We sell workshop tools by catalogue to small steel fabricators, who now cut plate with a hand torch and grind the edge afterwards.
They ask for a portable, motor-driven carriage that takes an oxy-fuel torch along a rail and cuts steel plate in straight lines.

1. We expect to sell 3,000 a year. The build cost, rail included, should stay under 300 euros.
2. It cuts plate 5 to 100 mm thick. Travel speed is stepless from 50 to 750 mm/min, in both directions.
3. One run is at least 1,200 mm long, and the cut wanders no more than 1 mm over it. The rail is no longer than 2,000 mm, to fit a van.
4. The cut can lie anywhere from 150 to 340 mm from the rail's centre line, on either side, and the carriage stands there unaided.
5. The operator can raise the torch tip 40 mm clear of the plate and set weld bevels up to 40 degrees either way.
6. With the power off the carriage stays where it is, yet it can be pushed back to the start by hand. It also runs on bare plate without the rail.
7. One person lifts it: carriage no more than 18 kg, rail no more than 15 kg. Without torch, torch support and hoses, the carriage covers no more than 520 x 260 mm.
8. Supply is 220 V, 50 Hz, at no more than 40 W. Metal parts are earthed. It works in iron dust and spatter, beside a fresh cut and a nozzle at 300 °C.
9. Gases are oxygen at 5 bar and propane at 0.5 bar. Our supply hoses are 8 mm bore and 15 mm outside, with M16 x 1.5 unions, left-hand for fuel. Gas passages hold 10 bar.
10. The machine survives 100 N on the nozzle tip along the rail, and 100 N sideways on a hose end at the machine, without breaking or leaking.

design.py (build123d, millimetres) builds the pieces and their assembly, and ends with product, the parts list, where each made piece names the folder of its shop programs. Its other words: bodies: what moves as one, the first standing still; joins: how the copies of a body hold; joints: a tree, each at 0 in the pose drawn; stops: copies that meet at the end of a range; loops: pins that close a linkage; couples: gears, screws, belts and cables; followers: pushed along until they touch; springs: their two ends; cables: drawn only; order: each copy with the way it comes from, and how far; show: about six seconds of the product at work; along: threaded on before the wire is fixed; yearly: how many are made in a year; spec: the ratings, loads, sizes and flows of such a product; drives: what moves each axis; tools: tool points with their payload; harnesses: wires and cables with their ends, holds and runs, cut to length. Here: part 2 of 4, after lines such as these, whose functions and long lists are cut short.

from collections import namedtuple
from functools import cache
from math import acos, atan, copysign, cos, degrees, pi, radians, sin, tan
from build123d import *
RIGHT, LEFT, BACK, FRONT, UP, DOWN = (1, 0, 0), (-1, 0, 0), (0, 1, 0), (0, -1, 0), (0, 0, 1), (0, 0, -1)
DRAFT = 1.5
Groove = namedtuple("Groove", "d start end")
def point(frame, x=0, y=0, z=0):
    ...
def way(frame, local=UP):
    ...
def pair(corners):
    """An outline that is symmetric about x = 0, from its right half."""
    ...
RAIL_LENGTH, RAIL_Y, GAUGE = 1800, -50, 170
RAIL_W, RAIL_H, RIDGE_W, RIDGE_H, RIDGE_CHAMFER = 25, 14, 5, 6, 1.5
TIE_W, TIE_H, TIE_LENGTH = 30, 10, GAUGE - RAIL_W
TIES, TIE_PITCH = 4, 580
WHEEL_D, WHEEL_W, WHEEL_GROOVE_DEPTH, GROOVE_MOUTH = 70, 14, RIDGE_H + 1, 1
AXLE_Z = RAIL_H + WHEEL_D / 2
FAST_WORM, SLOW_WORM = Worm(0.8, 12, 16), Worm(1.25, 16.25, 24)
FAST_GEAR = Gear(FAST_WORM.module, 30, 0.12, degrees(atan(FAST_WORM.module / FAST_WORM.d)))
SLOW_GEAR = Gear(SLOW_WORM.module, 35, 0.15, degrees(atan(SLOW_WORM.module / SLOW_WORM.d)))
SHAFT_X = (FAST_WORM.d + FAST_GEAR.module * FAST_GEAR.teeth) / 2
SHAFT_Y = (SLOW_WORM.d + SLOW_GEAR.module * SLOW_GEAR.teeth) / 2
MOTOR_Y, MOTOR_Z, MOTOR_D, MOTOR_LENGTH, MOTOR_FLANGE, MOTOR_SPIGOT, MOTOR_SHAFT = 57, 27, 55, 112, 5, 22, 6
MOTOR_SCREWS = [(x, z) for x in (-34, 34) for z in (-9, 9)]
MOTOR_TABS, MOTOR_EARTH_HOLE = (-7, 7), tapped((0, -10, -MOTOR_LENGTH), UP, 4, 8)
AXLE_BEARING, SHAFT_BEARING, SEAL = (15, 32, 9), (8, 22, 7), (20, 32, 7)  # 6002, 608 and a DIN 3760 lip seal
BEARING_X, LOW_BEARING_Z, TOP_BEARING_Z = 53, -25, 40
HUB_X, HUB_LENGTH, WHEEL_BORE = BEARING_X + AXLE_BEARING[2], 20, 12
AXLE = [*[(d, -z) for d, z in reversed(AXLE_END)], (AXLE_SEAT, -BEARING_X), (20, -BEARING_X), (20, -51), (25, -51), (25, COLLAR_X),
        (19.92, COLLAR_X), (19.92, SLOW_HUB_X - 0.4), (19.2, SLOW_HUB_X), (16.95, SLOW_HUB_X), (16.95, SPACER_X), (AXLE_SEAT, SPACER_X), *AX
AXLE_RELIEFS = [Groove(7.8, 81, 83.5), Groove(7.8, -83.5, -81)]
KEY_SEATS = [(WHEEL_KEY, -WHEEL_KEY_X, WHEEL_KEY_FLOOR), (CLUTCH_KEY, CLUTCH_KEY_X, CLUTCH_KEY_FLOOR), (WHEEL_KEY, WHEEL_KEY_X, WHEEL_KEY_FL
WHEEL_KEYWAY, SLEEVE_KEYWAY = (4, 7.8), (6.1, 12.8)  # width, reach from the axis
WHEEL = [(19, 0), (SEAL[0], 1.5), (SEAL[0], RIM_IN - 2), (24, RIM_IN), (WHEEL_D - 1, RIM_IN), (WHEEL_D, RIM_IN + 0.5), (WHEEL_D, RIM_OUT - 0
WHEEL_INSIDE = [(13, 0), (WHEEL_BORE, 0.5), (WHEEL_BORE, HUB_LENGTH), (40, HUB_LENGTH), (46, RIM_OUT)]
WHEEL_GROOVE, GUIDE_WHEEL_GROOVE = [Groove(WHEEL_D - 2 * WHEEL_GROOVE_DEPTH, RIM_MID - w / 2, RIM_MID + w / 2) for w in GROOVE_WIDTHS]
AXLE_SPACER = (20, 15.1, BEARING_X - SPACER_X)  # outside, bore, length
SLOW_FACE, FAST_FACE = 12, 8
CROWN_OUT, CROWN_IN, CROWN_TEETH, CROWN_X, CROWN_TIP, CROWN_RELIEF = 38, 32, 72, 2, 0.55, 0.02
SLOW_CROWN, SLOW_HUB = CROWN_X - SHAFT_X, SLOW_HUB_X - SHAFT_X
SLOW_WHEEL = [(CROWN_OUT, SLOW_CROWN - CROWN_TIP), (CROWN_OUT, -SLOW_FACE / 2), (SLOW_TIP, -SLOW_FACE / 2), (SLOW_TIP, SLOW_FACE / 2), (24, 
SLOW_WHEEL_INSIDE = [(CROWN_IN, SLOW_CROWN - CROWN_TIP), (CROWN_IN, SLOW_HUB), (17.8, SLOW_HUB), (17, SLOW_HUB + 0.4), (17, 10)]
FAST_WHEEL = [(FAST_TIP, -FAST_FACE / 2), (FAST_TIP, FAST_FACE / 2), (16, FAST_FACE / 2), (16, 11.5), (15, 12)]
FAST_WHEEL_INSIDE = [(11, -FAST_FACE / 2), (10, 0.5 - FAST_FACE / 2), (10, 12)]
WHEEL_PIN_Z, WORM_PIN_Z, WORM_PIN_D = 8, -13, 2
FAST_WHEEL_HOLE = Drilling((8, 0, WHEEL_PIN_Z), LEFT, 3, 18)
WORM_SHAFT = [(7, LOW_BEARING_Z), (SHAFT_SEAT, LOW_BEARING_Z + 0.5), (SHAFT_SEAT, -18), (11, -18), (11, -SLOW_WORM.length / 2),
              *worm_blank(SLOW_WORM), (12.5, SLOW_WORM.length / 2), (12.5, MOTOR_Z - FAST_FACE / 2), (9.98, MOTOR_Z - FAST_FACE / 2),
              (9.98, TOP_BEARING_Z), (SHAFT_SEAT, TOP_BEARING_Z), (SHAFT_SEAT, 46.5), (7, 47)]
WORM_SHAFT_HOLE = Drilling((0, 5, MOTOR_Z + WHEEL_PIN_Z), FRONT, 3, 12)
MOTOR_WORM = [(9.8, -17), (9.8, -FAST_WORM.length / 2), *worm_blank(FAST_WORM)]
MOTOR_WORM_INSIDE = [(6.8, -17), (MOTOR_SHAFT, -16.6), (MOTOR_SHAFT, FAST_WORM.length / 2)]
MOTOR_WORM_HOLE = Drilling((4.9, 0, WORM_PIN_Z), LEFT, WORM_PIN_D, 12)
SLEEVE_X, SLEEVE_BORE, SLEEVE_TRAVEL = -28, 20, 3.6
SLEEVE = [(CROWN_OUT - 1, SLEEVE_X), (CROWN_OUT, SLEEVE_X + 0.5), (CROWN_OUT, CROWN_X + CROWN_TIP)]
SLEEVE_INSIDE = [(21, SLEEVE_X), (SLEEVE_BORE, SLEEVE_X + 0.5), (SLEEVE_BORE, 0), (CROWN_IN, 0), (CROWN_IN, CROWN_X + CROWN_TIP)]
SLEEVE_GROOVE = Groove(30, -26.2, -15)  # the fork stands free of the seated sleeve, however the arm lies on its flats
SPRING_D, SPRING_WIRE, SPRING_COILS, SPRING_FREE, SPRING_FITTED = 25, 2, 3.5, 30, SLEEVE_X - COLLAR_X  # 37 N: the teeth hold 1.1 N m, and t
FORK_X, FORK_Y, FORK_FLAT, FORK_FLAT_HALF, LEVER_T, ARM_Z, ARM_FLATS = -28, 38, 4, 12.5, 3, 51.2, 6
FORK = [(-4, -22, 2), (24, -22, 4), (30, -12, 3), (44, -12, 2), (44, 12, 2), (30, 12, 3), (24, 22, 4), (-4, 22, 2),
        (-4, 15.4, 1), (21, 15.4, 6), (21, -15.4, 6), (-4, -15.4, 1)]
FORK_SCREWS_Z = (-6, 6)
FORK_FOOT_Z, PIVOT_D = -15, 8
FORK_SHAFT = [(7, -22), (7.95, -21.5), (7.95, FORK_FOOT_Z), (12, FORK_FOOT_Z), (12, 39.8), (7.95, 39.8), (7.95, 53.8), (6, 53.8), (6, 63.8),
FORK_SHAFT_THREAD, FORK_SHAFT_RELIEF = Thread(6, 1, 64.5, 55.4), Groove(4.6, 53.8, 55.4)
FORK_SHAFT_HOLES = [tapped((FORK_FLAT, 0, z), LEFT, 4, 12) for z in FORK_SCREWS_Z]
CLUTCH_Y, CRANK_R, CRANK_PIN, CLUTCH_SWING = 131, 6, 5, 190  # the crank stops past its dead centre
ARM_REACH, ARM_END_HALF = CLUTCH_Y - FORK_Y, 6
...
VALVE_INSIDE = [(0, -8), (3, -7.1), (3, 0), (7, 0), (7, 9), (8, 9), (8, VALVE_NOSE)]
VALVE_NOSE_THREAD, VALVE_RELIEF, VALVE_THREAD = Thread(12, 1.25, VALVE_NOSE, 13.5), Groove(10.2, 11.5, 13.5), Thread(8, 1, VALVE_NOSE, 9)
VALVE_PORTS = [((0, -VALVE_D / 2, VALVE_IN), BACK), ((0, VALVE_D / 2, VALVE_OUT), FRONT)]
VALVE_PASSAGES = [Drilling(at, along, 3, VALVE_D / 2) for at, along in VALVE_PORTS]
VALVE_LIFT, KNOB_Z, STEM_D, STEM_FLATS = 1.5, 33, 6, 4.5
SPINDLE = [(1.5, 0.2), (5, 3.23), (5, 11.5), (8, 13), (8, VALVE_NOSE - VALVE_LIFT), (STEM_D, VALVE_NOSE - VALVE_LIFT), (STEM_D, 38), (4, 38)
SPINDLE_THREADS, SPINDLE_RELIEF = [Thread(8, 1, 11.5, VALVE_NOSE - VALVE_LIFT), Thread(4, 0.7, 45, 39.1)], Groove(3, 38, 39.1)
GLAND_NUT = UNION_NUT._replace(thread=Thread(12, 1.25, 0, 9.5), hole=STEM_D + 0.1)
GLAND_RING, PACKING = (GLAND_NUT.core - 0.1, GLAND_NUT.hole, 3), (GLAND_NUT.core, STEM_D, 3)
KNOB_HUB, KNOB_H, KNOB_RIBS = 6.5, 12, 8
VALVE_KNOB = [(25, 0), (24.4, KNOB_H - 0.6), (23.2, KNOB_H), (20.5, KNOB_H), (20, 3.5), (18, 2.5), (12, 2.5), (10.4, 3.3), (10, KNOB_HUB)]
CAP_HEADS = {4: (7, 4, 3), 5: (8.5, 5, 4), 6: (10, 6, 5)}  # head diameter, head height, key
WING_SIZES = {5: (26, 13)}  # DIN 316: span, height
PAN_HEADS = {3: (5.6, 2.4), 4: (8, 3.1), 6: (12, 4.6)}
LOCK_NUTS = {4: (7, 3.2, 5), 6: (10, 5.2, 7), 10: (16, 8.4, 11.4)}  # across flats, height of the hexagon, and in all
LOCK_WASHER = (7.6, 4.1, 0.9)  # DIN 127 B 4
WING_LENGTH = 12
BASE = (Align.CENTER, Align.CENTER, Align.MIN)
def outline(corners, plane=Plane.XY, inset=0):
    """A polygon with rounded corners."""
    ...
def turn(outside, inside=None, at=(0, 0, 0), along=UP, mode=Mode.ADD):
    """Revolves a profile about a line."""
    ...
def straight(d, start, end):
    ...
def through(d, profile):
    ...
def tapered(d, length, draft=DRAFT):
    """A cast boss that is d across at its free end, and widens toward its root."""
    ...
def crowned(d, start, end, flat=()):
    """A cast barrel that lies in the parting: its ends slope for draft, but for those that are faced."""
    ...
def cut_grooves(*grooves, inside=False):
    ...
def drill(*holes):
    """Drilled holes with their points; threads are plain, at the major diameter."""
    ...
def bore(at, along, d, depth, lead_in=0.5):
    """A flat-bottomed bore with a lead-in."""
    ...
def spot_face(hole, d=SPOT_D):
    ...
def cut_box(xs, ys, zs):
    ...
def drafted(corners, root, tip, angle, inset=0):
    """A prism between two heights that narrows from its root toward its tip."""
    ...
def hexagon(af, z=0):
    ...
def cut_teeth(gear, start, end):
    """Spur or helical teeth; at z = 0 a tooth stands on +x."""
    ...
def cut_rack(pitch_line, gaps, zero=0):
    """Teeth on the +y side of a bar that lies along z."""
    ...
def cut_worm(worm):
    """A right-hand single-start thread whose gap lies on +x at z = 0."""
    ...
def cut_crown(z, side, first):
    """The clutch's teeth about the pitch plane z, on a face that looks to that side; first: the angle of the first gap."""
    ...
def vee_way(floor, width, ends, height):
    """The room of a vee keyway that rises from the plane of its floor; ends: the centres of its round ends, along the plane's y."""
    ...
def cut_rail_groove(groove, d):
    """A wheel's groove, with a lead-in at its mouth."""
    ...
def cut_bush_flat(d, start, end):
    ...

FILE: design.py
def creases(solid):
    """The edges at which two faces meet at an angle."""
    normals = {}
    for face in solid.faces():
        for edge in face.edges():
            normals.setdefault(edge, []).append(face.normal_at(edge @ 0.5))
    return [edge for edge, two in normals.items() if two[0].get_angle(two[-1]) > 5]


# ======== Rail

def make_rail_bar():
    with BuildPart() as bar:
        ridge = [(RIDGE_W / 2, RAIL_H), (RIDGE_W / 2, RAIL_H + RIDGE_H - RIDGE_CHAMFER), (RIDGE_W / 2 - RIDGE_CHAMFER, RAIL_H + RIDGE_H)]
        extrude(outline(pair([(RAIL_W / 2, 0), (RAIL_W / 2, RAIL_H), *ridge]), Plane.XZ), RAIL_LENGTH / 2, both=True)
    return bar.part


def make_rail_tie():
    with BuildPart() as tie:
        Box(TIE_LENGTH, TIE_W, TIE_H, align=BASE)
    return tie.part


# ======== Body and covers

def swell(plan, top, radius, inset):
    """One rounded swell of the body, or with an inset the room inside it."""
    below = 4 + inset
    with BuildPart() as lump:
        extrude(outline(plan, Plane.XY.offset(SKIRT_Z - below), inset - below * tan(radians(BODY_DRAFT))), ROOF_Z, taper=BODY_DRAFT)
        extrude(outline([(top[0][0], 0), *top, (top[-1][0], 0)], Plane.YZ, inset), 2 * BODY_HALF, both=True, mode=Mode.INTERSECT)
        fillet([edge for edge in creases(lump.part) if edge.center().Z > SKIRT_Z], radius - inset)
    return lump.part


@cache
def body_skin():
    """The outside, with the panel's window and the wells of the drive screws."""
    with BuildPart() as skin:
        for lump in (WINGS, DECK, LEDGE, *TOWERS):
            add(swell(*lump, 0))
        add(drafted(PLINTH, ROOF_Z - WALL, ROOF_Z, BODY_DRAFT))
        with BuildSketch(Plane(PANEL).offset(1)):
            RectangleRounded(WINDOW[0] + 2, WINDOW[1] + 2, 8)
        extrude(amount=-WALL - 2, taper=10, mode=Mode.SUBTRACT)
        for x, y in DRIVE_SCREWS:
            turn(tapered(WELL_D, 20, 3), at=(x, y, WELL_Z), mode=Mode.SUBTRACT)
    return skin.part


@cache
def body_room(stock=0):
    """All that lies under the body, round its bosses and ribs"""
    bosses = [*[(x, y, PAD_Z - stock, WELL_D + 7) for x, y in DRIVE_SCREWS], *[(x, y, ROOF_Z - 12, 12) for x, y in SADDLE_SCREWS],
              *[(*point(PANEL, x, y, -9), 8) for x, y in PANEL_SCREWS], *[(*point(frame, x, -8, -1), 13) for frame in SHIELDS for x in SHIELD_SCREWS],
              *[(x, y, SKIRT_Z, 7.2) for x, y in COVER_SCREWS], (FORK_X, CLUTCH_Y, CLUTCH_BOSS_Z - stock, 19), (*EARTH_BOSS, 8),
              *[(side * LOOM_SCREW_X, LOOM_Y, LOOM_Z, 7.2) for side in (-1, 1)]]
    with BuildPart() as room:
        for lump in (WINGS, DECK, LEDGE, *TOWERS):
            add(swell(*lump, WALL))
        for x, y, z, d in bosses:
            turn(tapered(d, ROOF_Z - z, 1), at=(x, y, z), mode=Mode.SUBTRACT)
        for side in (-1, 1):  # sockets of the casters
            corners = [(side * (GAUGE / 2 + x), CASTER_Y + y, 9) for x, y in ((-9.5, -9.5), (20, -9.5), (20, 20), (-9.5, 20))]
            extrude(outline(corners, Plane.XY.offset(TAIL_Z)), ROOF_Z - TAIL_Z, taper=-BODY_DRAFT, mode=Mode.SUBTRACT)
        for side in (-1, 1):  # webs from the loom bar's posts to the walls
            corners = [(side * x, LOOM_Y + y) for x, y in ((LOOM_SCREW_X, -1), (BODY_HALF, -1), (BODY_HALF, 1), (LOOM_SCREW_X, 1))]
            extrude(outline(corners, Plane.XY.offset(LOOM_Z)), ROOF_Z - LOOM_Z, taper=-1, mode=Mode.SUBTRACT)
        for y, z in RIBS:
            root = 1.5 + (ROOF_Z - z) * tan(radians(DRAFT))
            extrude(outline([(y - 1.5, z), (y + 1.5, z), (y + root, ROOF_Z), (y - root, ROOF_Z)], Plane.YZ), BODY_HALF, both=True, mode=Mode.SUBTRACT)
        extrude(outline(NOTCH, Plane.XZ.offset(-BULKHEAD_Y)), 5, both=True)
        extrude(outline([(UNDERSIDE[0][0], 0), *UNDERSIDE, (UNDERSIDE[-1][0], 0)], Plane.YZ), BODY_HALF + 30, both=True)
        with BuildSketch(Plane.XZ.offset(-UNDERSIDE[1][0])):  # finger scallops under the carrying lip
            with Locations((0, LIP_Z + FINGER_DEPTH - FINGER_R)), GridLocations(FINGER_PITCH, 0, FINGERS, 1):
                Circle(FINGER_R)
        extrude(amount=UNDERSIDE[1][0] - UNDERSIDE[0][0])
    return room.part


def make_body():
    with BuildPart() as body:
        add(body_skin())
        add(body_room(), mode=Mode.SUBTRACT)
        drill(*BODY_TOP_HOLES, *BODY_UNDER_HOLES, *BODY_SIDE_HOLES)
    return body.part


def make_bottom_cover():
    with BuildPart() as cover:
        extrude(outline(COVER), COVER_T)
        with BuildSketch(), Locations(*[(copysign(BODY_HALF, x), y) for x, y in COVER_SCREWS]):  # notches, open to the edge
            SlotCenterToCenter(2 * (BODY_HALF - COVER_SCREWS[-1][0]), 4.5)
        extrude(amount=COVER_T, mode=Mode.SUBTRACT)
        with Locations((0, BOARD_Y)), Locations(*BOARD_SCREWS):
            Hole(4.2 / 2)
        with Locations(COVER_EARTH):
            Hole(4.5 / 2)
    return cover.part


def make_dust_seal():
    with BuildPart() as seal:
        extrude(outline(DUST_SEAL), DUST_SEAL_T)
        with Locations((0, AXLE_Z + MOTOR_Z)):
            Hole(MOTOR_D / 2)
    return seal.part


def make_loom_bar():
    with BuildPart() as bar:
        with BuildSketch():
            RectangleRounded(*LOOM_BAR, 2)
        extrude(amount=LOOM_BAR_T)
        with GridLocations(2 * LOOM_SCREW_X, 0, 2, 1):
            Hole(4.5 / 2)
    return bar.part


def make_heat_shield():
    with BuildPart() as shield:
        extrude(outline(SHIELD_OUTLINE), SHIELD_T)
        with Locations(*[(x, 0) for x in SHIELD_SCREWS]):
            Hole(6.6 / 2)
    return shield.part


def make_ring(outside, inside, length):
    with BuildPart() as ring:
        Cylinder(outside / 2, length, align=BASE)
        Hole(inside / 2)
    return ring.part


def make_shield_spacer():
    return make_ring(*SHIELD_SPACER)


def dial_ticks():
    turns = [Pos(*DIAL[:2]) * Rot(0, 0, DIAL_SWEEP * (k / (DIAL_TICKS - 1) - 0.5)) for k in range(DIAL_TICKS)]
    return [[point(frame, 0, r)[:2] for r in DIAL_RADII] for frame in turns]


def make_control_panel():
    with BuildPart() as panel:
        with BuildSketch():
            RectangleRounded(*PANEL_SIZE, 5)
        extrude(amount=PANEL_T)
        with Locations(*PANEL_SCREWS, EARTH_STUD):
            Hole(4.5 / 2)
        for x, y, d in (LAMP, REVERSER, DIAL, POWER, FUSE, SOCKET):
            with BuildSketch(), Locations((x, y)):
                Circle(d / 2 + 0.1)
                with Locations((0, d - BUSH_FLAT + 0.1)):
                    Rectangle(d, d, mode=Mode.SUBTRACT)
            extrude(amount=PANEL_T, mode=Mode.SUBTRACT)
        with BuildSketch(Plane.XY.offset(PANEL_T)):
            for a, b in dial_ticks():
                SlotCenterPoint((Vector(a) + Vector(b)) / 2, b, 0.2)
        extrude(amount=-0.3, mode=Mode.SUBTRACT)
    return panel.part


def make_speed_board():
    with BuildPart() as board:
        Box(*BOARD_SIZE, BOARD_T, align=BASE)
        with Locations(*BOARD_SCREWS):
            Hole(3.2 / 2)
    return board.part


# ======== Gear case and drive train

def case_outside(stock=0):
    with BuildPart() as case:
        add(drafted(CASE_PLAN, CASE_TOP + stock, CASE_BOTTOM, CASE_DRAFT))
        fillet(case.edges().group_by(Axis.Z)[0], CASE_EDGE)
        add(drafted(CASE_FRONT, CASE_TOP + stock, CASE_BOTTOM + 2, CASE_DRAFT))
        add(drafted(CASE_FLANGE, CASE_TOP + stock, CASE_TOP - CASE_FLANGE_T, DRAFT))
        for start, end, half, depth in CASE_POCKETS:
            with GridLocations(2 * POCKET_X, 0, 2, 1):
                add(drafted(pair([(half, start, 2), (half, end, 2)]), CASE_BOTTOM - 1, CASE_BOTTOM + depth, 3), mode=Mode.SUBTRACT)
    return case.part


def case_room(stock=0):
    floor, r = CASE_BOTTOM + CASE_WALL, CASE_BOSS_D / 2
    with BuildPart() as bosses:  # saddles for the axle's bearings
        extrude(outline(pair([(r + 1, CASE_BOTTOM), (r - 0.7, r, r - 1)]), Plane.YZ), GAUGE / 2, both=True)
        extrude(outline(pair([(CASE_BOSS_X - 1, CASE_BOTTOM), (CASE_BOSS_X + 1, -CASE_BOTTOM)]), Plane.XZ), CASE_BOSS_D, both=True, mode=Mode.SUBTRACT)
    with BuildPart() as room:
        add(drafted(CASE_ROOM, CASE_TOP + 1, floor, CASE_DRAFT))
        fillet(room.edges().group_by(Axis.Z)[0], CASE_EDGE - CASE_WALL)
        add(bosses.part, mode=Mode.SUBTRACT)
        turn(tapered(SEAT_BOSS_D, 10, 3), at=(SHAFT_X, SHAFT_Y, LOW_BEARING_Z + SHAFT_BEARING[2]), along=DOWN, mode=Mode.SUBTRACT)
        turn(tapered(PIVOT_BOSS_D, 12, 3), at=(FORK_X, FORK_Y, FORK_FOOT_Z + stock), along=DOWN, mode=Mode.SUBTRACT)
        for x in {x for x, _ in MOTOR_SCREWS}:  # ribs that take the motor's screws
            turn(tapered(8, 70, CASE_DRAFT), at=(x, MOTOR_Y - 4.5, CASE_TOP - 3), along=DOWN, mode=Mode.SUBTRACT)
    return room.part


def make_gear_case():
    with BuildPart() as case:
        add(case_outside())
        add(case_room(), mode=Mode.SUBTRACT)
        for side in (-1, 1):
            bore((side * 70.5, 0, 0), (-side, 0, 0), AXLE_BEARING[1], 70.5 - SEAT_FLOOR_X)
            bore((side * BEARING_X, 0, 0), (-side, 0, 0), CASE_LIP_D, 5, 0)
        bore((SHAFT_X, SHAFT_Y, LOW_BEARING_Z + SHAFT_BEARING[2]), DOWN, *SHAFT_BEARING[1:])
        bore((SHAFT_X, SHAFT_Y, LOW_BEARING_Z), DOWN, SEAT_RELIEF_D, 0.5, 0)
        cut_box((-MOTOR_PAD / 2, MOTOR_PAD / 2), (MOTOR_Y, MOTOR_Y + 5), (CASE_BOTTOM, CASE_TOP))
        bore((0, MOTOR_Y, MOTOR_Z), FRONT, MOTOR_SPIGOT, 6)
        drill(*CASE_TOP_HOLES, *CASE_MOTOR_HOLES)
    return case.part


def lid_blank():
    with BuildPart() as lid:
        add(drafted(CASE_FLANGE, 0, LID_T, DRAFT))
        for x, y, d in ((SHAFT_X, SHAFT_Y, SEAT_BOSS_D + 1), (FORK_X, FORK_Y, PIVOT_BOSS_D)):
            turn([(d, LID_BOSS_LOW), (d + 0.5, -1.5), (d + 3, 0.5), (d + 3, LID_T - 0.5), (d - 1, LID_BOSS_TOP)], at=(x, y, 0))
    return lid.part


def make_gear_case_lid():
    with BuildPart() as lid:
        add(lid_blank())
        bore((SHAFT_X, SHAFT_Y, LID_BOSS_LOW), UP, SHAFT_BEARING[1], LID_SEAT)
        bore((SHAFT_X, SHAFT_Y, LID_BOSS_LOW + LID_SEAT), UP, SEAT_RELIEF_D, 0.5, 0)
        drill(*LID_HOLES, LID_PIVOT)
    return lid.part


def make_lid_gasket():
    with BuildPart() as gasket:
        extrude(outline(CASE_FLANGE), GASKET_T)
        extrude(outline(CASE_ROOM), GASKET_T, mode=Mode.SUBTRACT)
        for hole in LID_HOLES:
            with Locations(hole.at):
                Hole(max(hole.d, 4.5) / 2)
    return gasket.part


def make_axle():
    with BuildPart() as axle:
        turn(AXLE)
        cut_grooves(*AXLE_RELIEFS)
        for (width, length), z, floor in KEY_SEATS:
            with BuildSketch(Plane.YZ.offset(floor)), Locations((0, z)):
                SlotOverall(length, width, rotation=90)
            extrude(amount=width, mode=Mode.SUBTRACT)
    return axle.part


def make_axle_spacer():
    return make_ring(*AXLE_SPACER)


def make_drive_wheel(groove=WHEEL_GROOVE):
    with BuildPart() as wheel:
        turn(WHEEL, WHEEL_INSIDE)
        cut_rail_groove(groove, WHEEL_D)
        cut_box((0, WHEEL_KEYWAY[1]), (-WHEEL_KEYWAY[0] / 2, WHEEL_KEYWAY[0] / 2), (0, HUB_LENGTH))
    return wheel.part


def make_guide_wheel():
    return make_drive_wheel(GUIDE_WHEEL_GROOVE)


def make_axle_worm_wheel():
    with BuildPart() as wheel:
        turn(SLOW_WHEEL, SLOW_WHEEL_INSIDE)
        cut_teeth(SLOW_GEAR, -SLOW_FACE / 2, SLOW_FACE / 2)
        cut_crown(SLOW_CROWN, -1, 180 / CROWN_TEETH)
    return wheel.part


def make_first_worm_wheel():
    with BuildPart() as wheel:
        turn(FAST_WHEEL, FAST_WHEEL_INSIDE)
        cut_teeth(FAST_GEAR, -FAST_FACE / 2, FAST_FACE / 2)
        drill(FAST_WHEEL_HOLE)
    return wheel.part


def make_worm_shaft():
    with BuildPart() as shaft:
        turn(WORM_SHAFT)
        drill(WORM_SHAFT_HOLE)
        cut_worm(SLOW_WORM)
    return shaft.part


def make_motor_worm():
    with BuildPart() as worm:
        turn(MOTOR_WORM, MOTOR_WORM_INSIDE)
        drill(MOTOR_WORM_HOLE)
        cut_worm(FAST_WORM)
    return worm.part


# ======== Clutch

def make_clutch_sleeve():
    with BuildPart() as sleeve:
        turn(SLEEVE, SLEEVE_INSIDE)
        cut_grooves(SLEEVE_GROOVE)
        cut_crown(CROWN_X, 1, 0)
        cut_box((0, SLEEVE_KEYWAY[1]), (-SLEEVE_KEYWAY[0] / 2, SLEEVE_KEYWAY[0] / 2), (SLEEVE_X, 0))
    return sleeve.part


def make_clutch_spring():
    return make_ring(SPRING_D, SPRING_D - 2 * SPRING_WIRE, SPRING_FITTED)


def make_clutch_fork():
    with BuildPart() as fork:
        extrude(outline(FORK), LEVER_T)
        with Locations(*[(FORK_Y, z) for z in FORK_SCREWS_Z]):
            Hole(4.5 / 2)
    return fork.part


def make_fork_shaft():
    with BuildPart() as shaft:
        turn(FORK_SHAFT)
        cut_grooves(FORK_SHAFT_RELIEF)
        cut_box((FORK_FLAT, 10), (-10, 10), (-FORK_FLAT_HALF, FORK_FLAT_HALF))
        for side in (-1, 1):
            cut_box((side * ARM_FLATS / 2, side * 10), (-10, 10), (ARM_Z, FORK_SHAFT_RELIEF.start))
        drill(*FORK_SHAFT_HOLES)
    return shaft.part


def make_fork_arm():
    with BuildPart() as arm:
        extrude(outline(ARM), LEVER_T)
        with BuildSketch():
            Circle(PIVOT_D / 2 + 0.05)
            Rectangle(ARM_FLATS + 0.1, 2 * PIVOT_D, mode=Mode.INTERSECT)
            with Locations((-CRANK_R, ARM_REACH)):
                SlotOverall(*ARM_SLOT, rotation=90)
        extrude(amount=LEVER_T, mode=Mode.SUBTRACT)
    return arm.part


def make_clutch_crank():
    with BuildPart() as crank:
        turn(CRANK)
        cut_box((CRANK_FLAT[0], 10), (-10, 10), (CRANK_FLAT[1], CRANK[-1][1]))
        drill(CRANK_HOLE)
    return crank.part


def make_clutch_plate():
    with BuildPart() as plate:
        with BuildSketch():
            SlotOverall(*CLUTCH_PLATE)
            Circle(10.5 / 2, mode=Mode.SUBTRACT)
            with GridLocations(2 * CLUTCH_SCREW_X, 0, 2, 1):
                Circle(4.5 / 2, mode=Mode.SUBTRACT)
            SlotArc(Edge.make_circle(PEG_R, start_angle=180, end_angle=180 + CLUTCH_SWING), PEG_D + 0.2, mode=Mode.SUBTRACT)
        extrude(amount=CLUTCH_PLATE_T)
    return plate.part


def make_clutch_knob():
    with BuildPart() as knob:
        turn(CLUTCH_KNOB)
        drill(*CLUTCH_KNOB_HOLES)
    return knob.part


# ======== Casters

def make_caster_fork():
    with BuildPart() as fork:
        low = -2 * CASTER_DROP
        extrude(outline(pair([(CASTER_HALF, low), (CASTER_HALF, 0, CASTER_BEND_R + CASTER_T)]), Plane.XZ), CASTER_D, both=True)
        extrude(outline(pair([(CASTER_GAP / 2, low), (CASTER_GAP / 2, -CASTER_T, CASTER_BEND_R)]), Plane.XZ), CASTER_D, both=True, mode=Mode.SUBTRACT)
        extrude(outline(CASTER_CHEEK, Plane.YZ), CASTER_D, both=True, mode=Mode.INTERSECT)
        Hole(CASTER_BORE / 2, CASTER_T)
        with Locations(Plane.YZ), Locations((-CASTER_TRAIL, -CASTER_DROP)):
            Hole(CASTER_BORE / 2 + 0.05)
    return fork.part


def make_caster_pin():
    with BuildPart() as pin:
        turn(CASTER_PIN)
        cut_grooves(CASTER_PIN_GROOVE)
    return pin.part


def make_caster_wheel(groove=CASTER_GROOVE):
    with BuildPart() as wheel:
        turn(CASTER_WHEEL, through(CASTER_BORE, CASTER_WHEEL))
        cut_rail_groove(groove, CASTER_D)
    return wheel.part


def make_guide_caster_wheel():
    return make_caster_wheel(GUIDE_CASTER_GROOVE)


# ======== Post, bar and slides

def make_saddle_plate():
    with BuildPart() as plate:
        extrude(outline(SADDLE), SADDLE_T)
        drill(*SADDLE_HOLES)
    return plate.part


def make_post():
    with BuildPart() as post:
        turn(POST)
        cut_grooves(POST_GROOVE)
        drill(*POST_HOLES)
    return post.part


def make_cross_bar():
    with BuildPart() as bar:
        turn(straight(BAR_D - 0.05, BAR_LEFT, BAR_RIGHT), straight(BAR_BORE, BAR_LEFT, BAR_RIGHT))
        chamfer(bar.edges().filter_by(GeomType.CIRCLE).group_by(SortBy.RADIUS)[-1], 0.5)
        cut_rack(BAR_RACK, BAR_GAPS)
        add(vee_way(Plane.XZ.offset(KEYWAY_FLOOR), KEYWAY_W, KEYWAY_CENTRES, GIB_H), mode=Mode.SUBTRACT)
    return bar.part


def make_gib(length):
    with BuildPart() as gib:
        with BuildSketch():
            SlotOverall(length, GIB_W)
        extrude(amount=GIB_H)
        add(vee_way(Plane((0, 0, -KEY_LIFT), BACK, UP), KEYWAY_W, ((GIB_W - length) / 2, (length - GIB_W) / 2), GIB_H + 1), mode=Mode.INTERSECT)
        with Locations(*[(x, 0) for x in GIB_SCREWS]):
            Hole(4.1 / 2)
    return gib.part


def make_holder_gib():
    return make_gib(HOLDER_GIB)


def make_block_gib():
    return make_gib(BLOCK_GIB)


def add_bar_sleeve(half):
    """What holder and block share: the sleeve on the bar, its gib pad and the leaning pinion housing."""
    end_d = SLEEVE_D - 2 * half * tan(radians(1))
    turn([(end_d - 2, -half), (end_d, 1 - half), (SLEEVE_D, 0), (end_d, half - 1), (end_d - 2, half)], along=RIGHT)
    pad = [(-GIB_PAD - 1, -GIB_PAD_W / 2, 2), (-10, -GIB_PAD_W / 2 - 4), (-10, GIB_PAD_W / 2 + 4), (-GIB_PAD - 1, GIB_PAD_W / 2, 2)]
    for side in (-1, 1):
        extrude(outline(pad, Plane(LEAN * Plane.YZ.location)), side * (half - 2), taper=1)
    turn(crowned(HOUSING_D, PINION_FLOOR - 4, PINION_TOP, [PINION_TOP]), at=point(LEAN, 0, PINION_OFFSET), along=way(LEAN))


def add_ears(d, left, right, y, z):
    """The two lugs of a pinch screw that lies along x, with its head on the right."""
    turn([(d, -left), (d + 2 * right * tan(radians(2)), 0), (d, right)], at=(0, y, z), along=RIGHT)


def cut_bar_sleeve(half):
    bore((half, 0, 0), LEFT, BAR_D, 2 * half)
    bore(point(LEAN, 0, PINION_OFFSET, PINION_TOP), way(LEAN, DOWN), PINION_BORE, PINION_TOP - PINION_FLOOR)
    with Locations(LEAN):
        cut_box((-half, half), (-GIB_BACK - 0.3, 0), (-GIB_SLOT_W / 2, GIB_SLOT_W / 2))
        cut_box((-half, half), (-GIB_PAD - 5, -GIB_PAD), (-GIB_PAD_W, GIB_PAD_W))
    spot_face(KEEPER_HOLE)
    drill(KEEPER_HOLE)


def holder_blank(stock):
    with BuildPart() as holder:
        add_bar_sleeve(HOLDER_HALF)
        turn(crowned(SLEEVE_D, HOLDER_FOOT - stock, HOLDER_TOP + 1.5, [HOLDER_FOOT - stock]), at=(0, HOLDER_POST, 0))
        for side in (-1, 1):  # web under the pinion
            extrude(outline([(10, -15), (30, -15), (30, -9), (10, -9)], Plane.YZ), side * 11, taper=2)
        add_ears(PINCH_D, PINCH_HALF, PINCH_HALF, PINCH_Y, PINCH_Z)
    return holder.part

def make_bar_holder():
    with BuildPart() as holder:
        add(holder_blank(0.5))
        for span in ((HOLDER_FOOT - 1, HOLDER_FOOT), (HOLDER_TOP, HOLDER_TOP + 2)):
            cut_box((-SLEEVE_D, SLEEVE_D), (HOLDER_POST - 23, HOLDER_POST + 23), span)
        cut_bar_sleeve(HOLDER_HALF)
        bore((0, HOLDER_POST, HOLDER_FOOT), UP, POST_D, HOLDER_CAP - HOLDER_FOOT)
        with BuildSketch(Plane.YZ):  # the slit, with the run-out of its saw
            SlotCenterPoint((SLIT_END[0], HOLDER_FOOT), SLIT_END, SAW_D)
        extrude(amount=SLIT_W / 2, both=True, mode=Mode.SUBTRACT)
        cut_box((-SLEEVE_D, SLEEVE_D), (CROSS_SLIT_Y, PINCH_Y + PINCH_D), (SLIT_TOP, SLIT_TOP + SLIT_W))
        spot_face(POST_KEEPER_HOLE)
        drill(POST_KEEPER_HOLE, *HOLDER_PINCH_HOLES, *HOLDER_CAP_HOLES, *HOLDER_PAD_HOLES)
    return holder.part


def block_blank():
    with BuildPart() as block:
        add_bar_sleeve(BLOCK_HALF)
        turn(crowned(GUIDE_D - 0.5, *GUIDE_ENDS, GUIDE_ENDS), at=(0, COLUMN_OFFSET, 0))
        turn([(HOUSING_D - 3, PINION_FLOOR - 4), (HOUSING_D + 0.4, PINION_FLOOR - 2), (HOUSING_D + 1, 0), (HOUSING_D - 0.5, PINION_TOP)], at=(0, LIFT_Y, LIFT_Z), along=RIGHT)
        turn(tapered(11, 6, 3), at=LIFT_LOCK_HOLE.at, along=RIGHT)
        turn(tapered(DRAG_BOSS_D, 26, 2), at=DRAG_PLUG_HOLE.at, along=LEFT)
        for side in (-1, 1):
            extrude(outline(BLOCK_WEB, Plane.YZ), side * BLOCK_WEB_HALF, taper=2)
    return block.part


def make_torch_block():
    with BuildPart() as block:
        add(block_blank())
        cut_bar_sleeve(BLOCK_HALF)
        bore((0, COLUMN_OFFSET, GUIDE_ENDS[1]), DOWN, COLUMN_D, GUIDE_ENDS[1] - GUIDE_ENDS[0])
        bore((PINION_TOP, LIFT_Y, LIFT_Z), LEFT, PINION_BORE, PINION_TOP - PINION_FLOOR)
        spot_face(LIFT_KEEPER_HOLE)
        drill(LIFT_KEEPER_HOLE, LIFT_LOCK_HOLE, DRAG_PLUG_HOLE, DRAG_KEY_HOLE, *BLOCK_PAD_HOLES)
    return block.part


def make_drag_key():
    with BuildPart() as key:
        turn(DRAG_KEY)
        add(vee_way(Plane.XY.offset(-KEY_LIFT), DRAG_WAY_W, (-DRAG_BORE, DRAG_BORE), DRAG_KEY_LENGTH + 1), mode=Mode.INTERSECT)
    return key.part


def make_drag_spring():
    return make_ring(DRAG_SPRING_D, DRAG_SPRING_D - 2 * DRAG_WIRE, DRAG_FITTED)


def make_pinion():
    with BuildPart() as pinion:
        turn(PINION)
        cut_grooves(PINION_GROOVE)
        cut_teeth(PINION_GEAR, -PINION_FACE / 2, PINION_FACE / 2)
        cut_box((PINION_FLAT[0], 10), (-10, 10), (PINION_FLAT[1], PINION[-1][1]))
    return pinion.part


def handwheel_blank():
    with BuildPart() as wheel:
        turn(HANDWHEEL)
        with Locations((0, 0, HANDWHEEL_PARTING - 7)), PolarLocations(HANDWHEEL_D / 2 + 3, HANDWHEEL_FLUTES, 15):
            Cone(4.8, 4.4, 6.5, align=BASE, mode=Mode.SUBTRACT)
    return wheel.part


def make_handwheel():
    with BuildPart() as wheel:
        add(handwheel_blank())
        bore((0, 0, 0), UP, *HUB_BORE)
        drill(HANDWHEEL_HOLE)
    return wheel.part


def height_knob_blank():
    with BuildPart() as knob:
        turn(HEIGHT_KNOB)
        with PolarLocations(HEIGHT_KNOB_D / 2 + 1, HEIGHT_KNOB_FLUTES, 180 / HEIGHT_KNOB_FLUTES):
            Cone(3, 3.5, 15, align=BASE, mode=Mode.SUBTRACT)
    return knob.part


def make_height_knob():
    with BuildPart() as knob:
        add(height_knob_blank())
        bore((0, 0, 0), UP, *HUB_BORE)
        drill(HEIGHT_KNOB_HOLE)
    return knob.part


def make_rack_column():
    with BuildPart() as column:
        turn(COLUMN)
        cut_rack(COLUMN_RACK, COLUMN_GAPS, COLUMN_MESH)
        with BuildSketch(Plane.YZ.offset(-COLUMN_SLOT_FLOOR)), Locations((0, COLUMN_SLOT_Z)):
            SlotCenterToCenter(2 * LIFT, COLUMN_SLOT_W, rotation=90)
        extrude(amount=-5, mode=Mode.SUBTRACT)
        add(vee_way(Plane.YZ.offset(DRAG_WAY_FLOOR), DRAG_WAY_W, DRAG_WAY, 3), mode=Mode.SUBTRACT)
        drill(END_SCREW_HOLE, COLUMN_PIN_HOLE)
    return column.part


def cut_tick(frame, start, end, depth):
    """A vee along the frame's x, in a face that looks toward its -y."""
    vee = outline([(depth, 0), (-depth, 2 * depth), (-depth, -2 * depth)], Plane(frame * Plane.YZ.offset(start).location))
    extrude(vee, end - start + 0.5, mode=Mode.SUBTRACT)


def eye_blank(stock=0):
    with BuildPart() as eye:
        turn([(EYE_D - 4, EYE_ENDS[0]), (EYE_D - 1, EYE_ENDS[0] + 1.5), (EYE_D, 0), (EYE_D - 0.8, EYE_ENDS[1] + stock)], along=BACK)
        turn(crowned(EYE_NECK_D, 4, EYE_TOP, [EYE_TOP]))
        with BuildSketch(Plane.XZ) as lug, Locations((EYE_PINCH_X - 2, 0)):
            RectangleRounded(EAR_D + 4, 2 * EAR_HALF + 1, 2)
        for side in (-1, 1):
            extrude(lug.sketch, side * EAR_D / 2, taper=2)
    return eye.part


def make_bevel_eye():
    with BuildPart() as eye:
        add(eye_blank())
        bore((0, EYE_ENDS[1], 0), FRONT, STUD_D, EYE_ENDS[1] - EYE_ENDS[0])
        bore((0, 0, EYE_TOP), DOWN, COLUMN_SPIGOT, EYE_TOP - EYE_SOCKET_Z)
        cut_box((0, EYE_D), EYE_ENDS, (-SLIT_W / 2, SLIT_W / 2))
        cut_box((-EYE_D, EYE_D), (STOP_Y - STOP_SLOT_W / 2, STOP_Y + STOP_SLOT_W / 2), (-EYE_D, STOP_SLOT_Z))
        cut_tick(Pos(0, EYE_ENDS[1], 0) * Rot(0, 0, 180), INDEX_R, EYE_D / 2, INDEX_DEPTH)  # the index that the bevel scale is read by
        spot_face(EYE_PINCH_HOLES[0], 12)
        drill(*EYE_PINCH_HOLES, EYE_PIN_HOLE)
    return eye.part


def clamp_blank(stud=STUD):
    with BuildPart() as clamp:
        turn([*stud, (SCALE_D, 0), (SCALE_D, SCALE_T - 2), (2, SCALE_T)], along=BACK)
        for side in (-1, 1):
            extrude(outline(CLAMP_ARM, Plane.YZ), side * 7, taper=2)
        turn(crowned(RING_D, *RING_ENDS, RING_ENDS), at=(0, TORCH_OFFSET, 0))
        add_ears(EAR_D, EAR_HALF, CLAMP_EAR, *CLAMP_PINCH)
    return clamp.part


def scale_ticks():
    """The bevel scale on the left of the disc: each tick's frame, and the radius at which it starts."""
    return [(Rot(0, 180 + angle, 0), SCALE_D / 2 - (4 if angle % 15 == 0 else 2)) for angle in SCALE_TICKS]


def make_torch_clamp():
    with BuildPart() as clamp:
        add(clamp_blank())
        turn([(STUD_HOLLOW[0], 0), STUD_HOLLOW[1:]], at=(0, -STUD_LENGTH, 0), along=BACK, mode=Mode.SUBTRACT)
        bore((0, TORCH_OFFSET, RING_ENDS[1]), DOWN, TORCH_D, RING_ENDS[1] - RING_ENDS[0])
        cut_box((-SLIT_W / 2, SLIT_W / 2), (TORCH_OFFSET, TORCH_OFFSET + RING_D), RING_ENDS)
        spot_face(CLAMP_PINCH_HOLES[0], 12)
        drill(*CLAMP_PINCH_HOLES, STOP_HOLE)
        for frame, start in scale_ticks():
            cut_tick(frame, start, SCALE_D / 2, TICK_DEPTH)
    return clamp.part


# ======== Torch

def make_torch_head():
    with BuildPart() as head:
        turn(TORCH_HEAD, TORCH_HEAD_INSIDE)
        cut_grooves(*HEAD_GROOVES, inside=True)
        drill(*HEAD_SOCKETS, *HEAD_PASSAGES, *HEAD_SCREW_HOLES)
    return head.part


def make_torch_barrel():
    with BuildPart() as barrel:
        turn(BARREL, through(BARREL_BORE, BARREL))
        drill(*BARREL_SCREW_HOLES, *BARREL_VENTS)
    return barrel.part


def make_gas_tube():
    return make_ring(TUBE_D, TUBE_BORE, TUBE_ENDS[1] - TUBE_ENDS[0])


def make_torch_cap():
    with BuildPart() as cap:
        turn(TORCH_CAP)
        drill(*CAP_TOP_HOLES, *CAP_SOCKETS, *CAP_SCREW_HOLES)
    return cap.part


def make_nozzle():
    with BuildPart() as nozzle:
        turn(NOZZLE, NOZZLE_INSIDE)
    return nozzle.part


def make_nozzle_core():
    with BuildPart() as core:
        turn(NOZZLE_CORE, NOZZLE_CORE_INSIDE)
        cut_grooves(*CORE_GROOVES)
        cut_teeth(FLUTES, *FLUTE_ENDS)
        drill(*MIXING_HOLES)
    return core.part


def make_nozzle_nut():
    with BuildPart() as nut:
        turn(NOZZLE_NUT, through(NOZZLE_NUT_BORE, NOZZLE_NUT))
        extrude(hexagon(NOZZLE_NUT_AF + 0.02), SEAT_Z, mode=Mode.INTERSECT)
        cut_grooves(NOZZLE_NUT_RELIEF)
    return nut.part


# ======== Distributor, valves and unions

def distributor_blank(stock=0):
    with BuildPart() as block:
        add(drafted(MANIFOLD_PLAN, 0, MANIFOLD_H + 1, FORGE_DRAFT))
        fillet(block.edges().group_by(Axis.Z)[-1], 4)
        add(drafted(MANIFOLD_FLANGE, -stock, MANIFOLD_FOOT, FORGE_DRAFT))
    return block.part


def make_distributor():
    with BuildPart() as block:
        add(distributor_blank())
        cut_box((-40, 40), (-40, 40), (MANIFOLD_H, MANIFOLD_H + 5))
        cut_box((INLET_X, 40), (-40, 40), (MANIFOLD_FOOT + 2, MANIFOLD_H))
        for hole in MANIFOLD_INLET_HOLES:
            bore(hole.at, hole.along, *INLET_SOCKET, 0)
        drill(*MANIFOLD_TOP_HOLES, *MANIFOLD_INLET_HOLES, *MANIFOLD_FOOT_HOLES)
    return block.part


def make_oxygen_inlet(notches=()):
    with BuildPart() as inlet:
        turn(INLET, INLET_INSIDE)
        extrude(hexagon(INLET_AF), 2 * INLET_LENGTH, both=True, mode=Mode.INTERSECT)
        cut_grooves(INLET_RELIEF, *notches)
    return inlet.part


def make_fuel_inlet():
    return make_oxygen_inlet([FUEL_INLET_NOTCH])


def make_valve_riser():
    with BuildPart() as riser:
        turn(RISER, through(RISER_BORE, RISER))
        extrude(hexagon(RISER_AF), 2 * RISER_H, both=True, mode=Mode.INTERSECT)
    return riser.part


def make_valve_body():
    with BuildPart() as valve:
        turn(VALVE_BODY, VALVE_INSIDE)
        cut_grooves(VALVE_RELIEF)
        for at, along in VALVE_PORTS:
            bore(at, along, SOCKET_D, SPIGOT_LENGTH, 0)
        drill(*VALVE_PASSAGES)
    return valve.part


def make_valve_spindle():
    with BuildPart() as spindle:
        turn(SPINDLE)
        cut_grooves(SPINDLE_RELIEF)
        with PolarLocations(0, 4):
            cut_box((STEM_FLATS / 2, STEM_D), (-STEM_D, STEM_D), (KNOB_Z, SPINDLE_RELIEF.start))
    return spindle.part


def make_gland_ring():
    return make_ring(*GLAND_RING)


def make_gland_packing():
    return make_ring(*PACKING)


def make_valve_knob():
    with BuildPart() as knob:
        turn(VALVE_KNOB)
        with PolarLocations(12, KNOB_RIBS):
            Cone(1.8, 1.4, KNOB_H - 1, align=BASE)
        with BuildSketch():
            Circle(STEM_D / 2 + 0.1)
            Rectangle(STEM_FLATS + 0.15, STEM_FLATS + 0.15, mode=Mode.INTERSECT)
        extrude(amount=KNOB_HUB, mode=Mode.SUBTRACT)
    return knob.part


def make_hose_nipple(notches=()):
    with BuildPart() as nipple:
        turn(NIPPLE, NIPPLE_INSIDE)
        cut_grooves(NIPPLE_RELIEF, *notches)
    return nipple.part


def make_fuel_nipple():
    return make_hose_nipple([FUEL_NIPPLE_NOTCH])


def nut_corners(af, length):
    """The turned outline of a hexagon, with both ends chamfered at 30 degrees."""
    return [(af - 0.4, 0), (1.2 * af, 0.065 * af), (1.2 * af, length - 0.065 * af), (af - 0.4, length)]


def make_union_nut(size=UNION_NUT, notches=()):
    with BuildPart() as nut:
        turn(nut_corners(size.af, size.length),
             [*straight(size.thread.d, 0, size.thread.end), *straight(size.core, size.thread.end, size.depth), *straight(size.hole, size.depth, size.length)])
        extrude(hexagon(size.af), size.length, mode=Mode.INTERSECT)
        cut_grooves(*notches)
    return nut.part


def make_fuel_union_nut():
    return make_union_nut(UNION_NUT, [FUEL_UNION_NOTCH])


def make_gland_nut():
    return make_union_nut(GLAND_NUT)


def make_oxygen_nut():
    return make_union_nut(OXYGEN_NUT)


def make_fuel_nut():
    return make_union_nut(OXYGEN_NUT, [FUEL_NOTCH])


def make_hose_tail():
    with BuildPart() as tail:
        turn(HOSE_TAIL, through(HOSE_TAIL_BORE, HOSE_TAIL))
        cut_grooves(*HOSE_BARBS)
    return tail.part


def make_supply_tail():
    with BuildPart() as tail:
        turn(SUPPLY_TAIL, through(SUPPLY_TAIL_BORE, SUPPLY_TAIL))
        cut_grooves(*SUPPLY_BARBS)
    return tail.part


# ======== Bought parts

def shank(d, length):
    return [(0.8 * d, -length), (d, 0.1 * d - length), (d, 0)]


def make_cap_screw(d, length):
    head, height, key = CAP_HEADS[d]
    with BuildPart() as screw:
        turn([*shank(d, length), (head, 0), (head, 0.9 * height), (0.9 * head, height)])
        extrude(hexagon(key, height), -0.55 * height, mode=Mode.SUBTRACT)
    return screw.part


def make_pan_screw(d, length):
    head, height = PAN_HEADS[d]
    with BuildPart() as screw:
        turn([*shank(d, length), (head, 0), (head, height)])
        fillet(screw.edges().sort_by(Axis.Z)[-1], 0.55 * height)
        with Locations((0, 0, height)):
            for angle in (0, 90):
                Box(d, d / 5, height, rotation=(0, 0, angle), mode=Mode.SUBTRACT)
    return screw.part


def make_countersunk_screw(d, length):
    with BuildPart() as screw:
        turn([*shank(d, length)[:2], (d, -0.62 * d), (2.24 * d, 0)])
        extrude(hexagon(2 * d / 3), -0.45 * d, mode=Mode.SUBTRACT)
    return screw.part


def make_set_screw(d, length):
    with BuildPart() as screw:
        turn(shank(d, length))
        extrude(hexagon(d / 2), -0.45 * d, mode=Mode.SUBTRACT)
    return screw.part


def make_wing_screw(d, length):
    span, height = WING_SIZES[d]
    tip = 0.8 * d
    with BuildPart() as screw:
        turn([*shank(d, length), (1.8 * d, 0), (1.4 * d, 1.3 * d)])
        with BuildSketch(Plane.XZ):
            add(outline(pair([(0.5 * d, 0.2 * d), (span / 2 - 0.6 * tip, height - 1.85 * tip), (span / 2 - 1.7 * tip, height - 0.4 * tip), (0.4 * d, 1.2 * d)])))
            with Locations((0, height - tip)), GridLocations(span - 2 * tip, 0, 2, 1):
                Circle(tip)
        extrude(amount=0.2 * d, both=True)
    return screw.part


def make_clamp_lever():
    """The screw is run in by its hexagon socket; the handle lifts out of its serration, and is set where it has room."""
    with BuildPart() as lever:
        turn([*shank(8, 2 * PINCH_HALF), (13.5, 0), (13.5, 7), (17.5, 7), (17.5, 25), (14, 27)])
        turn([(8, 0), (6, LEVER_LENGTH - 1), (4, LEVER_LENGTH)], at=(0, 0, 20.5), along=LEFT)
        extrude(hexagon(4, 27), -2, mode=Mode.SUBTRACT)
    return lever.part


def make_nut(d, af, height):
    with BuildPart() as nut:
        turn(nut_corners(af, height), straight(d, 0, height))
        extrude(hexagon(af), height, mode=Mode.INTERSECT)
    return nut.part


def make_lock_nut(d):
    af, body, height = LOCK_NUTS[d]
    with BuildPart() as nut:
        turn([*nut_corners(af, body), (0.8 * af, height)], straight(d, 0, height))
        extrude(hexagon(af), height, mode=Mode.INTERSECT)
    return nut.part


def make_dowel(d, length):
    with BuildPart() as pin:
        Cylinder(d / 2, length, align=BASE)
        chamfer(pin.edges().filter_by(GeomType.CIRCLE), 0.1 * d)
    return pin.part


def make_spring_pin(d, length):
    with BuildPart() as pin:
        turn([(0.8 * d, 0), (d, 0.2 * d), (d, length - 0.2 * d), (0.8 * d, length)], straight(0.6 * d, 0, length))
        cut_box((0, d), (-0.05 * d, 0.05 * d), (0, length))
    return pin.part


def make_key(width, length):
    with BuildPart() as key:
        with BuildSketch():
            SlotOverall(length, width)
        extrude(amount=width)
    return key.part


def make_clevis_pin():
    with BuildPart() as pin:
        turn([(12, -2), (12, 0), (7.95, 0), (7.95, 2 * CASTER_HALF + 2.5), (7, 2 * CASTER_HALF + 3)])
        cut_grooves(Groove(6, 2 * CASTER_HALF + 0.1, 2 * CASTER_HALF + 0.85))
    return pin.part


def make_e_clip():
    with BuildPart() as clip:
        turn(straight(12, 0, 0.7), straight(6, 0, 0.7))
        cut_box((0, 7), (-2.6, 2.6), (0, 1))
    return clip.part


def make_spring_washer(outside, inside, thickness):
    with BuildPart() as washer:
        turn(straight(outside, 0, thickness), straight(inside, 0, thickness))
        cut_box((0, outside), (-0.3, 0.3), (0, thickness))
    return washer.part


def make_inner_ring(d, outside, width):
    return make_ring(d + 0.32 * (outside - d), d, width)


def make_outer_ring(d, outside, width):
    inside, rim = d + 0.32 * (outside - d) + 0.1, outside - 0.25 * (outside - d)
    with BuildPart() as ring:
        turn(straight(outside, 0, width), [(rim, 0), (rim, 0.3), (inside, 0.3), (inside, width - 0.3), (rim, width - 0.3), (rim, width)])
    return ring.part


def make_lip_seal():
    shaft, outside, width = SEAL
    with BuildPart() as seal:
        turn(straight(outside, 0, width), [(outside - 3, 0), (outside - 3, width - 1.5), (shaft + 3, width - 1.5), (shaft + 3, 1.5), (shaft, 1.5), (shaft, 3), (shaft + 1, width)])
    return seal.part


def make_motor_stator():
    with BuildPart() as motor:
        turn([(30, -MOTOR_LENGTH), (MOTOR_D - 4, 3 - MOTOR_LENGTH), (MOTOR_D, 6 - MOTOR_LENGTH), (MOTOR_D, 0), (MOTOR_SPIGOT - 0.04, 0), (MOTOR_SPIGOT - 0.04, 3)])
        with BuildSketch():
            RectangleRounded(80, 30, 5)
        extrude(amount=-MOTOR_FLANGE)
        with Locations(*MOTOR_SCREWS):
            Hole(4.5 / 2)
        turn(straight(12, -32, 32), at=(0, 0, 18 - MOTOR_LENGTH), along=RIGHT)  # brush caps
        with Locations(*[(x, 0, -MOTOR_LENGTH) for x in MOTOR_TABS]):  # tabs of 4.8 x 0.8
            Box(4.8, 0.8, 14)
        turn([(6.04, -108), (6.04, -100), (33, -100), (33, -10), (6.04, -10), (6.04, 3)], mode=Mode.SUBTRACT)
        drill(MOTOR_EARTH_HOLE)
    return motor.part


def make_motor_rotor():
    worm_z, d = MOTOR_Y - SHAFT_Y, MOTOR_SHAFT - 0.02
    with BuildPart() as rotor:
        turn([(d, -107), (d, -99.9), (18, -99.9), (18, -84), (32, -80), (32, -18), (12, -14), (12, -10.1), (d, -10.1), (d, worm_z + FAST_WORM.length / 2)])
        with Locations(Plane.YZ), Locations((0, worm_z + WORM_PIN_Z)):
            Hole(WORM_PIN_D / 2)
    return rotor.part


def add_lugs(places, top):
    """Solder lugs, from the underside of a panel part down to LUG_Z."""
    with Locations((0, 0, LUG_Z)), Locations(*places):
        Box(2.5, 0.8, top - LUG_Z, align=BASE)


def make_switch_body(rows):
    with BuildPart() as switch:
        with Locations((0, 0, -20)):
            Box(17, 28, 20 - PANEL_T, align=BASE)
        turn(straight(12, -PANEL_T, 8), [(0, 1), (7.1, 1), (7.1, 8)])
        cut_bush_flat(12, -PANEL_T, 8)
        add_lugs([(x, row * LUG_PITCH) for x in (-LUG_ROW, LUG_ROW) for row in rows], -20)
    return switch.part


def make_switch_lever():
    with BuildPart() as lever:
        Sphere(3.5)
        turn([(3, 0), (5, 19), (3, 21)])
    return lever.part


def make_potentiometer():
    with BuildPart() as pot:
        turn([(28, -18), (28, -PANEL_T), (10, -PANEL_T), (10, 6)], [(0, -10), (6.05, -10), (6.05, 6)])
        cut_bush_flat(10, -PANEL_T, 6)
        add_lugs([(k * LUG_PITCH, 6) for k in (-1, 0, 1)], -18)
    return pot.part


def make_speed_knob():
    with BuildPart() as knob:
        turn([(35, 0), (35, 2), (28, 5), (26, 18), (23, 20)], [(19, 0), (19, 6), (6, 6), (6, 17), (0, 17)])
        with Locations((0, 0, 5)), PolarLocations(15, 10):
            Cylinder(2.5, 15, align=BASE, mode=Mode.SUBTRACT)
        cut_box((-0.4, 0.4), (3, 13), (19.5, 20))  # pointer
    return knob.part


def make_pilot_lamp():
    with BuildPart() as lamp:
        turn([(12, -20), (12, 0), (16, 0), (16, 2), (13, 2), (13, 10)])
        fillet(lamp.edges().sort_by(Axis.Z)[-1], 5)
        cut_bush_flat(12, -20, 0)
        add_lugs([(-LUG_ROW, 0), (LUG_ROW, 0)], -20)
    return lamp.part


def make_fuse_holder():
    with BuildPart() as holder:
        turn([(12, -22), (12, 0), (16, 0), (16, 3), (13, 3), (13, 10), (11, 11)])
        cut_box((-0.6, 0.6), (-4, 4), (9.5, 11))
        cut_bush_flat(12, -22, 0)
        add_lugs([(-LUG_ROW, 0), (LUG_ROW, 0)], -22)
    return holder.part


def make_mains_socket():
    with BuildPart() as socket:
        turn([(14, -20), (14, -10), (16, -10), (16, 0), (20, 0), (20, 2), (16, 2), (16, 9)], [(0, 2), (12.5, 2), (12.5, 9)])
        cut_bush_flat(16, -10, 0)
        add_lugs([(-LUG_ROW, 0), (LUG_ROW, 0), (0, -LUG_ROW)], -20)
    return socket.part


def make_mains_plug():
    with BuildPart() as plug:
        turn([(20, 2), (20, 13), (16, 13), (17, 30), (13, 34), (13, 39), (10, PLUG_TOP)], [(16, 2), (16, 9), (12.3, 9), (12.3, 2.5), (0, 2.5)])
    return plug.part


def make_ferrule(hose, tail):
    stem, length = tail[-2][0], tail[-1][1] - FERRULE_Z
    with BuildPart() as ferrule:
        turn([(hose, 0), (hose + 1.4, 1), (hose + 1.4, length)], [(stem, 0), (stem, 1.5), (hose, 1.5), (hose, length)])
        cut_grooves(*[Groove(hose + 0.8, k * length / 4, k * length / 4 + 1) for k in (1, 2, 3)])
    return ferrule.part


# ======== Where things stand

SIDES = (1, -1)
FLIP, ALONG_X = Rot(180, 0, 0), Rot(0, 90, 0)
DRIVE = Pos(0, 0, AXLE_Z)
AXLE_WAYS = [DRIVE * Plane((0, 0, 0), BACK, (side, 0, 0)).location for side in SIDES]  # z outward along the axle, x toward the keys
SHAFT = DRIVE * Pos(SHAFT_X, SHAFT_Y, 0)
MOTOR = DRIVE * Pos(0, MOTOR_Y, MOTOR_Z) * Plane.XZ.location
WORM = MOTOR * Pos(0, 0, MOTOR_Y - SHAFT_Y)
FORK_PIVOT = DRIVE * Pos(FORK_X, FORK_Y, 0)
CLUTCH = Pos(FORK_X, CLUTCH_Y, 0)
CLUTCH_TOP = CLUTCH * Pos(0, 0, ROOF_Z + CLUTCH_PLATE_T + 0.5)
CASTERS = [Pos(side * GAUGE / 2, CASTER_Y, CASTER_WEB_Z) for side in SIDES]
CASTER_AXLES = [caster * Pos(0, -CASTER_TRAIL, -CASTER_DROP) * Rot(0, -side * 90, 0) for caster, side in zip(CASTERS, SIDES)]
FACE = PANEL * Pos(0, 0, PANEL_T)
AT_LAMP, AT_REVERSER, AT_DIAL, AT_POWER, AT_FUSE, AT_SOCKET, AT_STUD = [FACE * Pos(*spot[:2]) for spot in (LAMP, REVERSER, DIAL, POWER, FUSE, SOCKET, EARTH_STUD)]
UNDER_PANEL = Pos(0, 0, -PANEL_T) * FLIP
COVER_STUD = Pos(*COVER_EARTH, SKIRT_Z)
EARTH_SEATS = [Pos(*EARTH_BOSS) * FLIP * Pos(0, 0, 2 * RING_LUG_T), MOTOR * Pos(MOTOR_EARTH_HOLE.at) * FLIP * Pos(0, 0, RING_LUG_T)]  # on their ring lugs
HOLDER, BLOCK = Pos(0, BAR_Y, BAR_Z), Pos(BLOCK_X, BAR_Y, BAR_Z)

PINIONS = [HOLDER * LEAN * Pos(0, PINION_OFFSET, 0) * Rot(0, 0, 180),
           BLOCK * LEAN * Pos(0, PINION_OFFSET, 0) * Rot(0, 0, 180 + degrees(-BLOCK_X % RACK_PITCH / PINION_R)),
           BLOCK * Pos(0, LIFT_Y, LIFT_Z) * ALONG_X]
HOLDER_PAD, BLOCK_PAD = [frame * LEAN * Plane.XZ.location for frame in (HOLDER, BLOCK)]  # z out through the gib pad
FRICTION_SCREWS = [HOLDER_PAD * Pos(LOCK_X, 0, 0), BLOCK_PAD]
DRAG = BLOCK * Pos(DRAG_WAY_FLOOR + KEY_LIFT, COLUMN_OFFSET, DRAG_Z) * Plane.YZ.location
PIVOT = Pos(BLOCK_X, BAR_Y + COLUMN_OFFSET, PIVOT_Z)
CLAMP = PIVOT * Pos(0, EYE_ENDS[1], 0)
TORCH = CLAMP * Pos(0, TORCH_OFFSET, -PIVOT_Z)
MANIFOLD = Pos(0, POST_Y, MANIFOLD_Z)
RISER_FEET = [MANIFOLD * Pos(x, y, MANIFOLD_H) * Rot(0, 0, angle) for x, y, angle in RISERS]
VALVES = [foot * Pos(0, VALVE_IN, RISER_H + VALVE_D / 2) * Plane.XZ.location for foot in RISER_FEET]
NIPPLES = [*[valve * Pos(0, VALVE_D / 2, VALVE_OUT) * Rot(-90, 0, 0) for valve in VALVES], *[TORCH * port * Pos(NIPPLE_SPREAD, 0, CAP_ENDS[1]) for port in GAS_PORTS]]
UNIONS = [nipple * Pos(0, 0, NIPPLE[-1][1]) for nipple in NIPPLES]
OXYGEN_UNIONS, FUEL_UNIONS = (0, 1, 3, 4), (2, 5)
INLETS = [MANIFOLD * Pos(INLET_X, y, INLET_Z) * ALONG_X for y in (-GALLERY_Y, GALLERY_Y)]  # oxygen, fuel
SUPPLIES = [inlet * Pos(0, 0, INLET_LENGTH) for inlet in INLETS]


def in_hole(hole, proud=0):
    """The place of a screw whose head stands so far off the mouth of a hole."""
    return Plane(hole.at, z_dir=-Vector(hole.along)).offset(proud).location


if __name__ == "__main__":
    rail_bar, rail_tie, shield, shield_spacer = make_rail_bar(), make_rail_tie(), make_heat_shield(), make_shield_spacer()
    caster_fork, caster_pin, pinion, handwheel = make_caster_fork(), make_caster_pin(), make_pinion(), make_handwheel()
    riser, valve_body, spindle, valve_knob, nipple = make_valve_riser(), make_valve_body(), make_valve_spindle(), make_valve_knob(), make_hose_nipple()
    union_nut, hose_tail, supply_tail, ferrule = make_union_nut(), make_hose_tail(), make_supply_tail(), make_ferrule(HOSE_D, HOSE_TAIL)
    keeper, sunk_screw, bush_nut, small_nut = make_pan_screw(4, 6), make_countersunk_screw(6, 16), make_nut(12, 15, 2.5), make_nut(4, 7, 3.2)
    lock_washer, wing_screw = make_spring_washer(*LOCK_WASHER), make_wing_screw(5, WING_LENGTH)

    assembly = Compound(children=[
        *[Pos(side * GAUGE / 2, RAIL_Y, 0) * rail_bar for side in SIDES],  # Rail bar
        *[Pos(0, RAIL_Y + (k - (TIES - 1) / 2) * TIE_PITCH, 0) * rail_tie for k in range(TIES)],  # Rail tie

        Location() * make_body(),  # Body-1
        Pos(0, 0, SKIRT_Z - COVER_T) * make_bottom_cover(),  # Bottom cover-1
        *[Pos(x, y, SKIRT_Z - COVER_T) * FLIP * make_pan_screw(4, 8) for x, y in COVER_SCREWS],  # Cover screw
        Plane.XZ.offset(-DUST_SEAL_Y - DUST_SEAL_T).location * make_dust_seal(),  # Dust seal-1
        Pos(0, LOOM_Y, LOOM_Z - LOOM_BAR_T) * make_loom_bar(),  # Loom bar-1
        *[Pos(side * LOOM_SCREW_X, LOOM_Y, LOOM_Z - LOOM_BAR_T) * FLIP * make_pan_screw(4, 8) for side in SIDES],  # Loom screw
        *[frame * Pos(0, 0, SHIELD_SPACER[2] + k * (SHIELD_SPACER[2] + SHIELD_T)) * over * shield
          for frame, over in zip(SHIELDS, (Pos(0, 0, 0), Pos(0, 0, SHIELD_T) * Rot(0, 180, 0))) for k in (0, 1)],  # Heat shield
        *[frame * Pos(x, 0, k * (SHIELD_SPACER[2] + SHIELD_T)) * shield_spacer for frame in SHIELDS for k in (0, 1) for x in SHIELD_SCREWS],  # Shield spacer
        *[frame * Pos(x, 0, 2 * (SHIELD_SPACER[2] + SHIELD_T)) * make_pan_screw(6, 25) for frame in SHIELDS for x in SHIELD_SCREWS],  # Shield screw

        DRIVE * make_gear_case(),  # Gear case-1
        DRIVE * Pos(0, 0, CASE_TOP) * make_lid_gasket(),  # Lid gasket-1
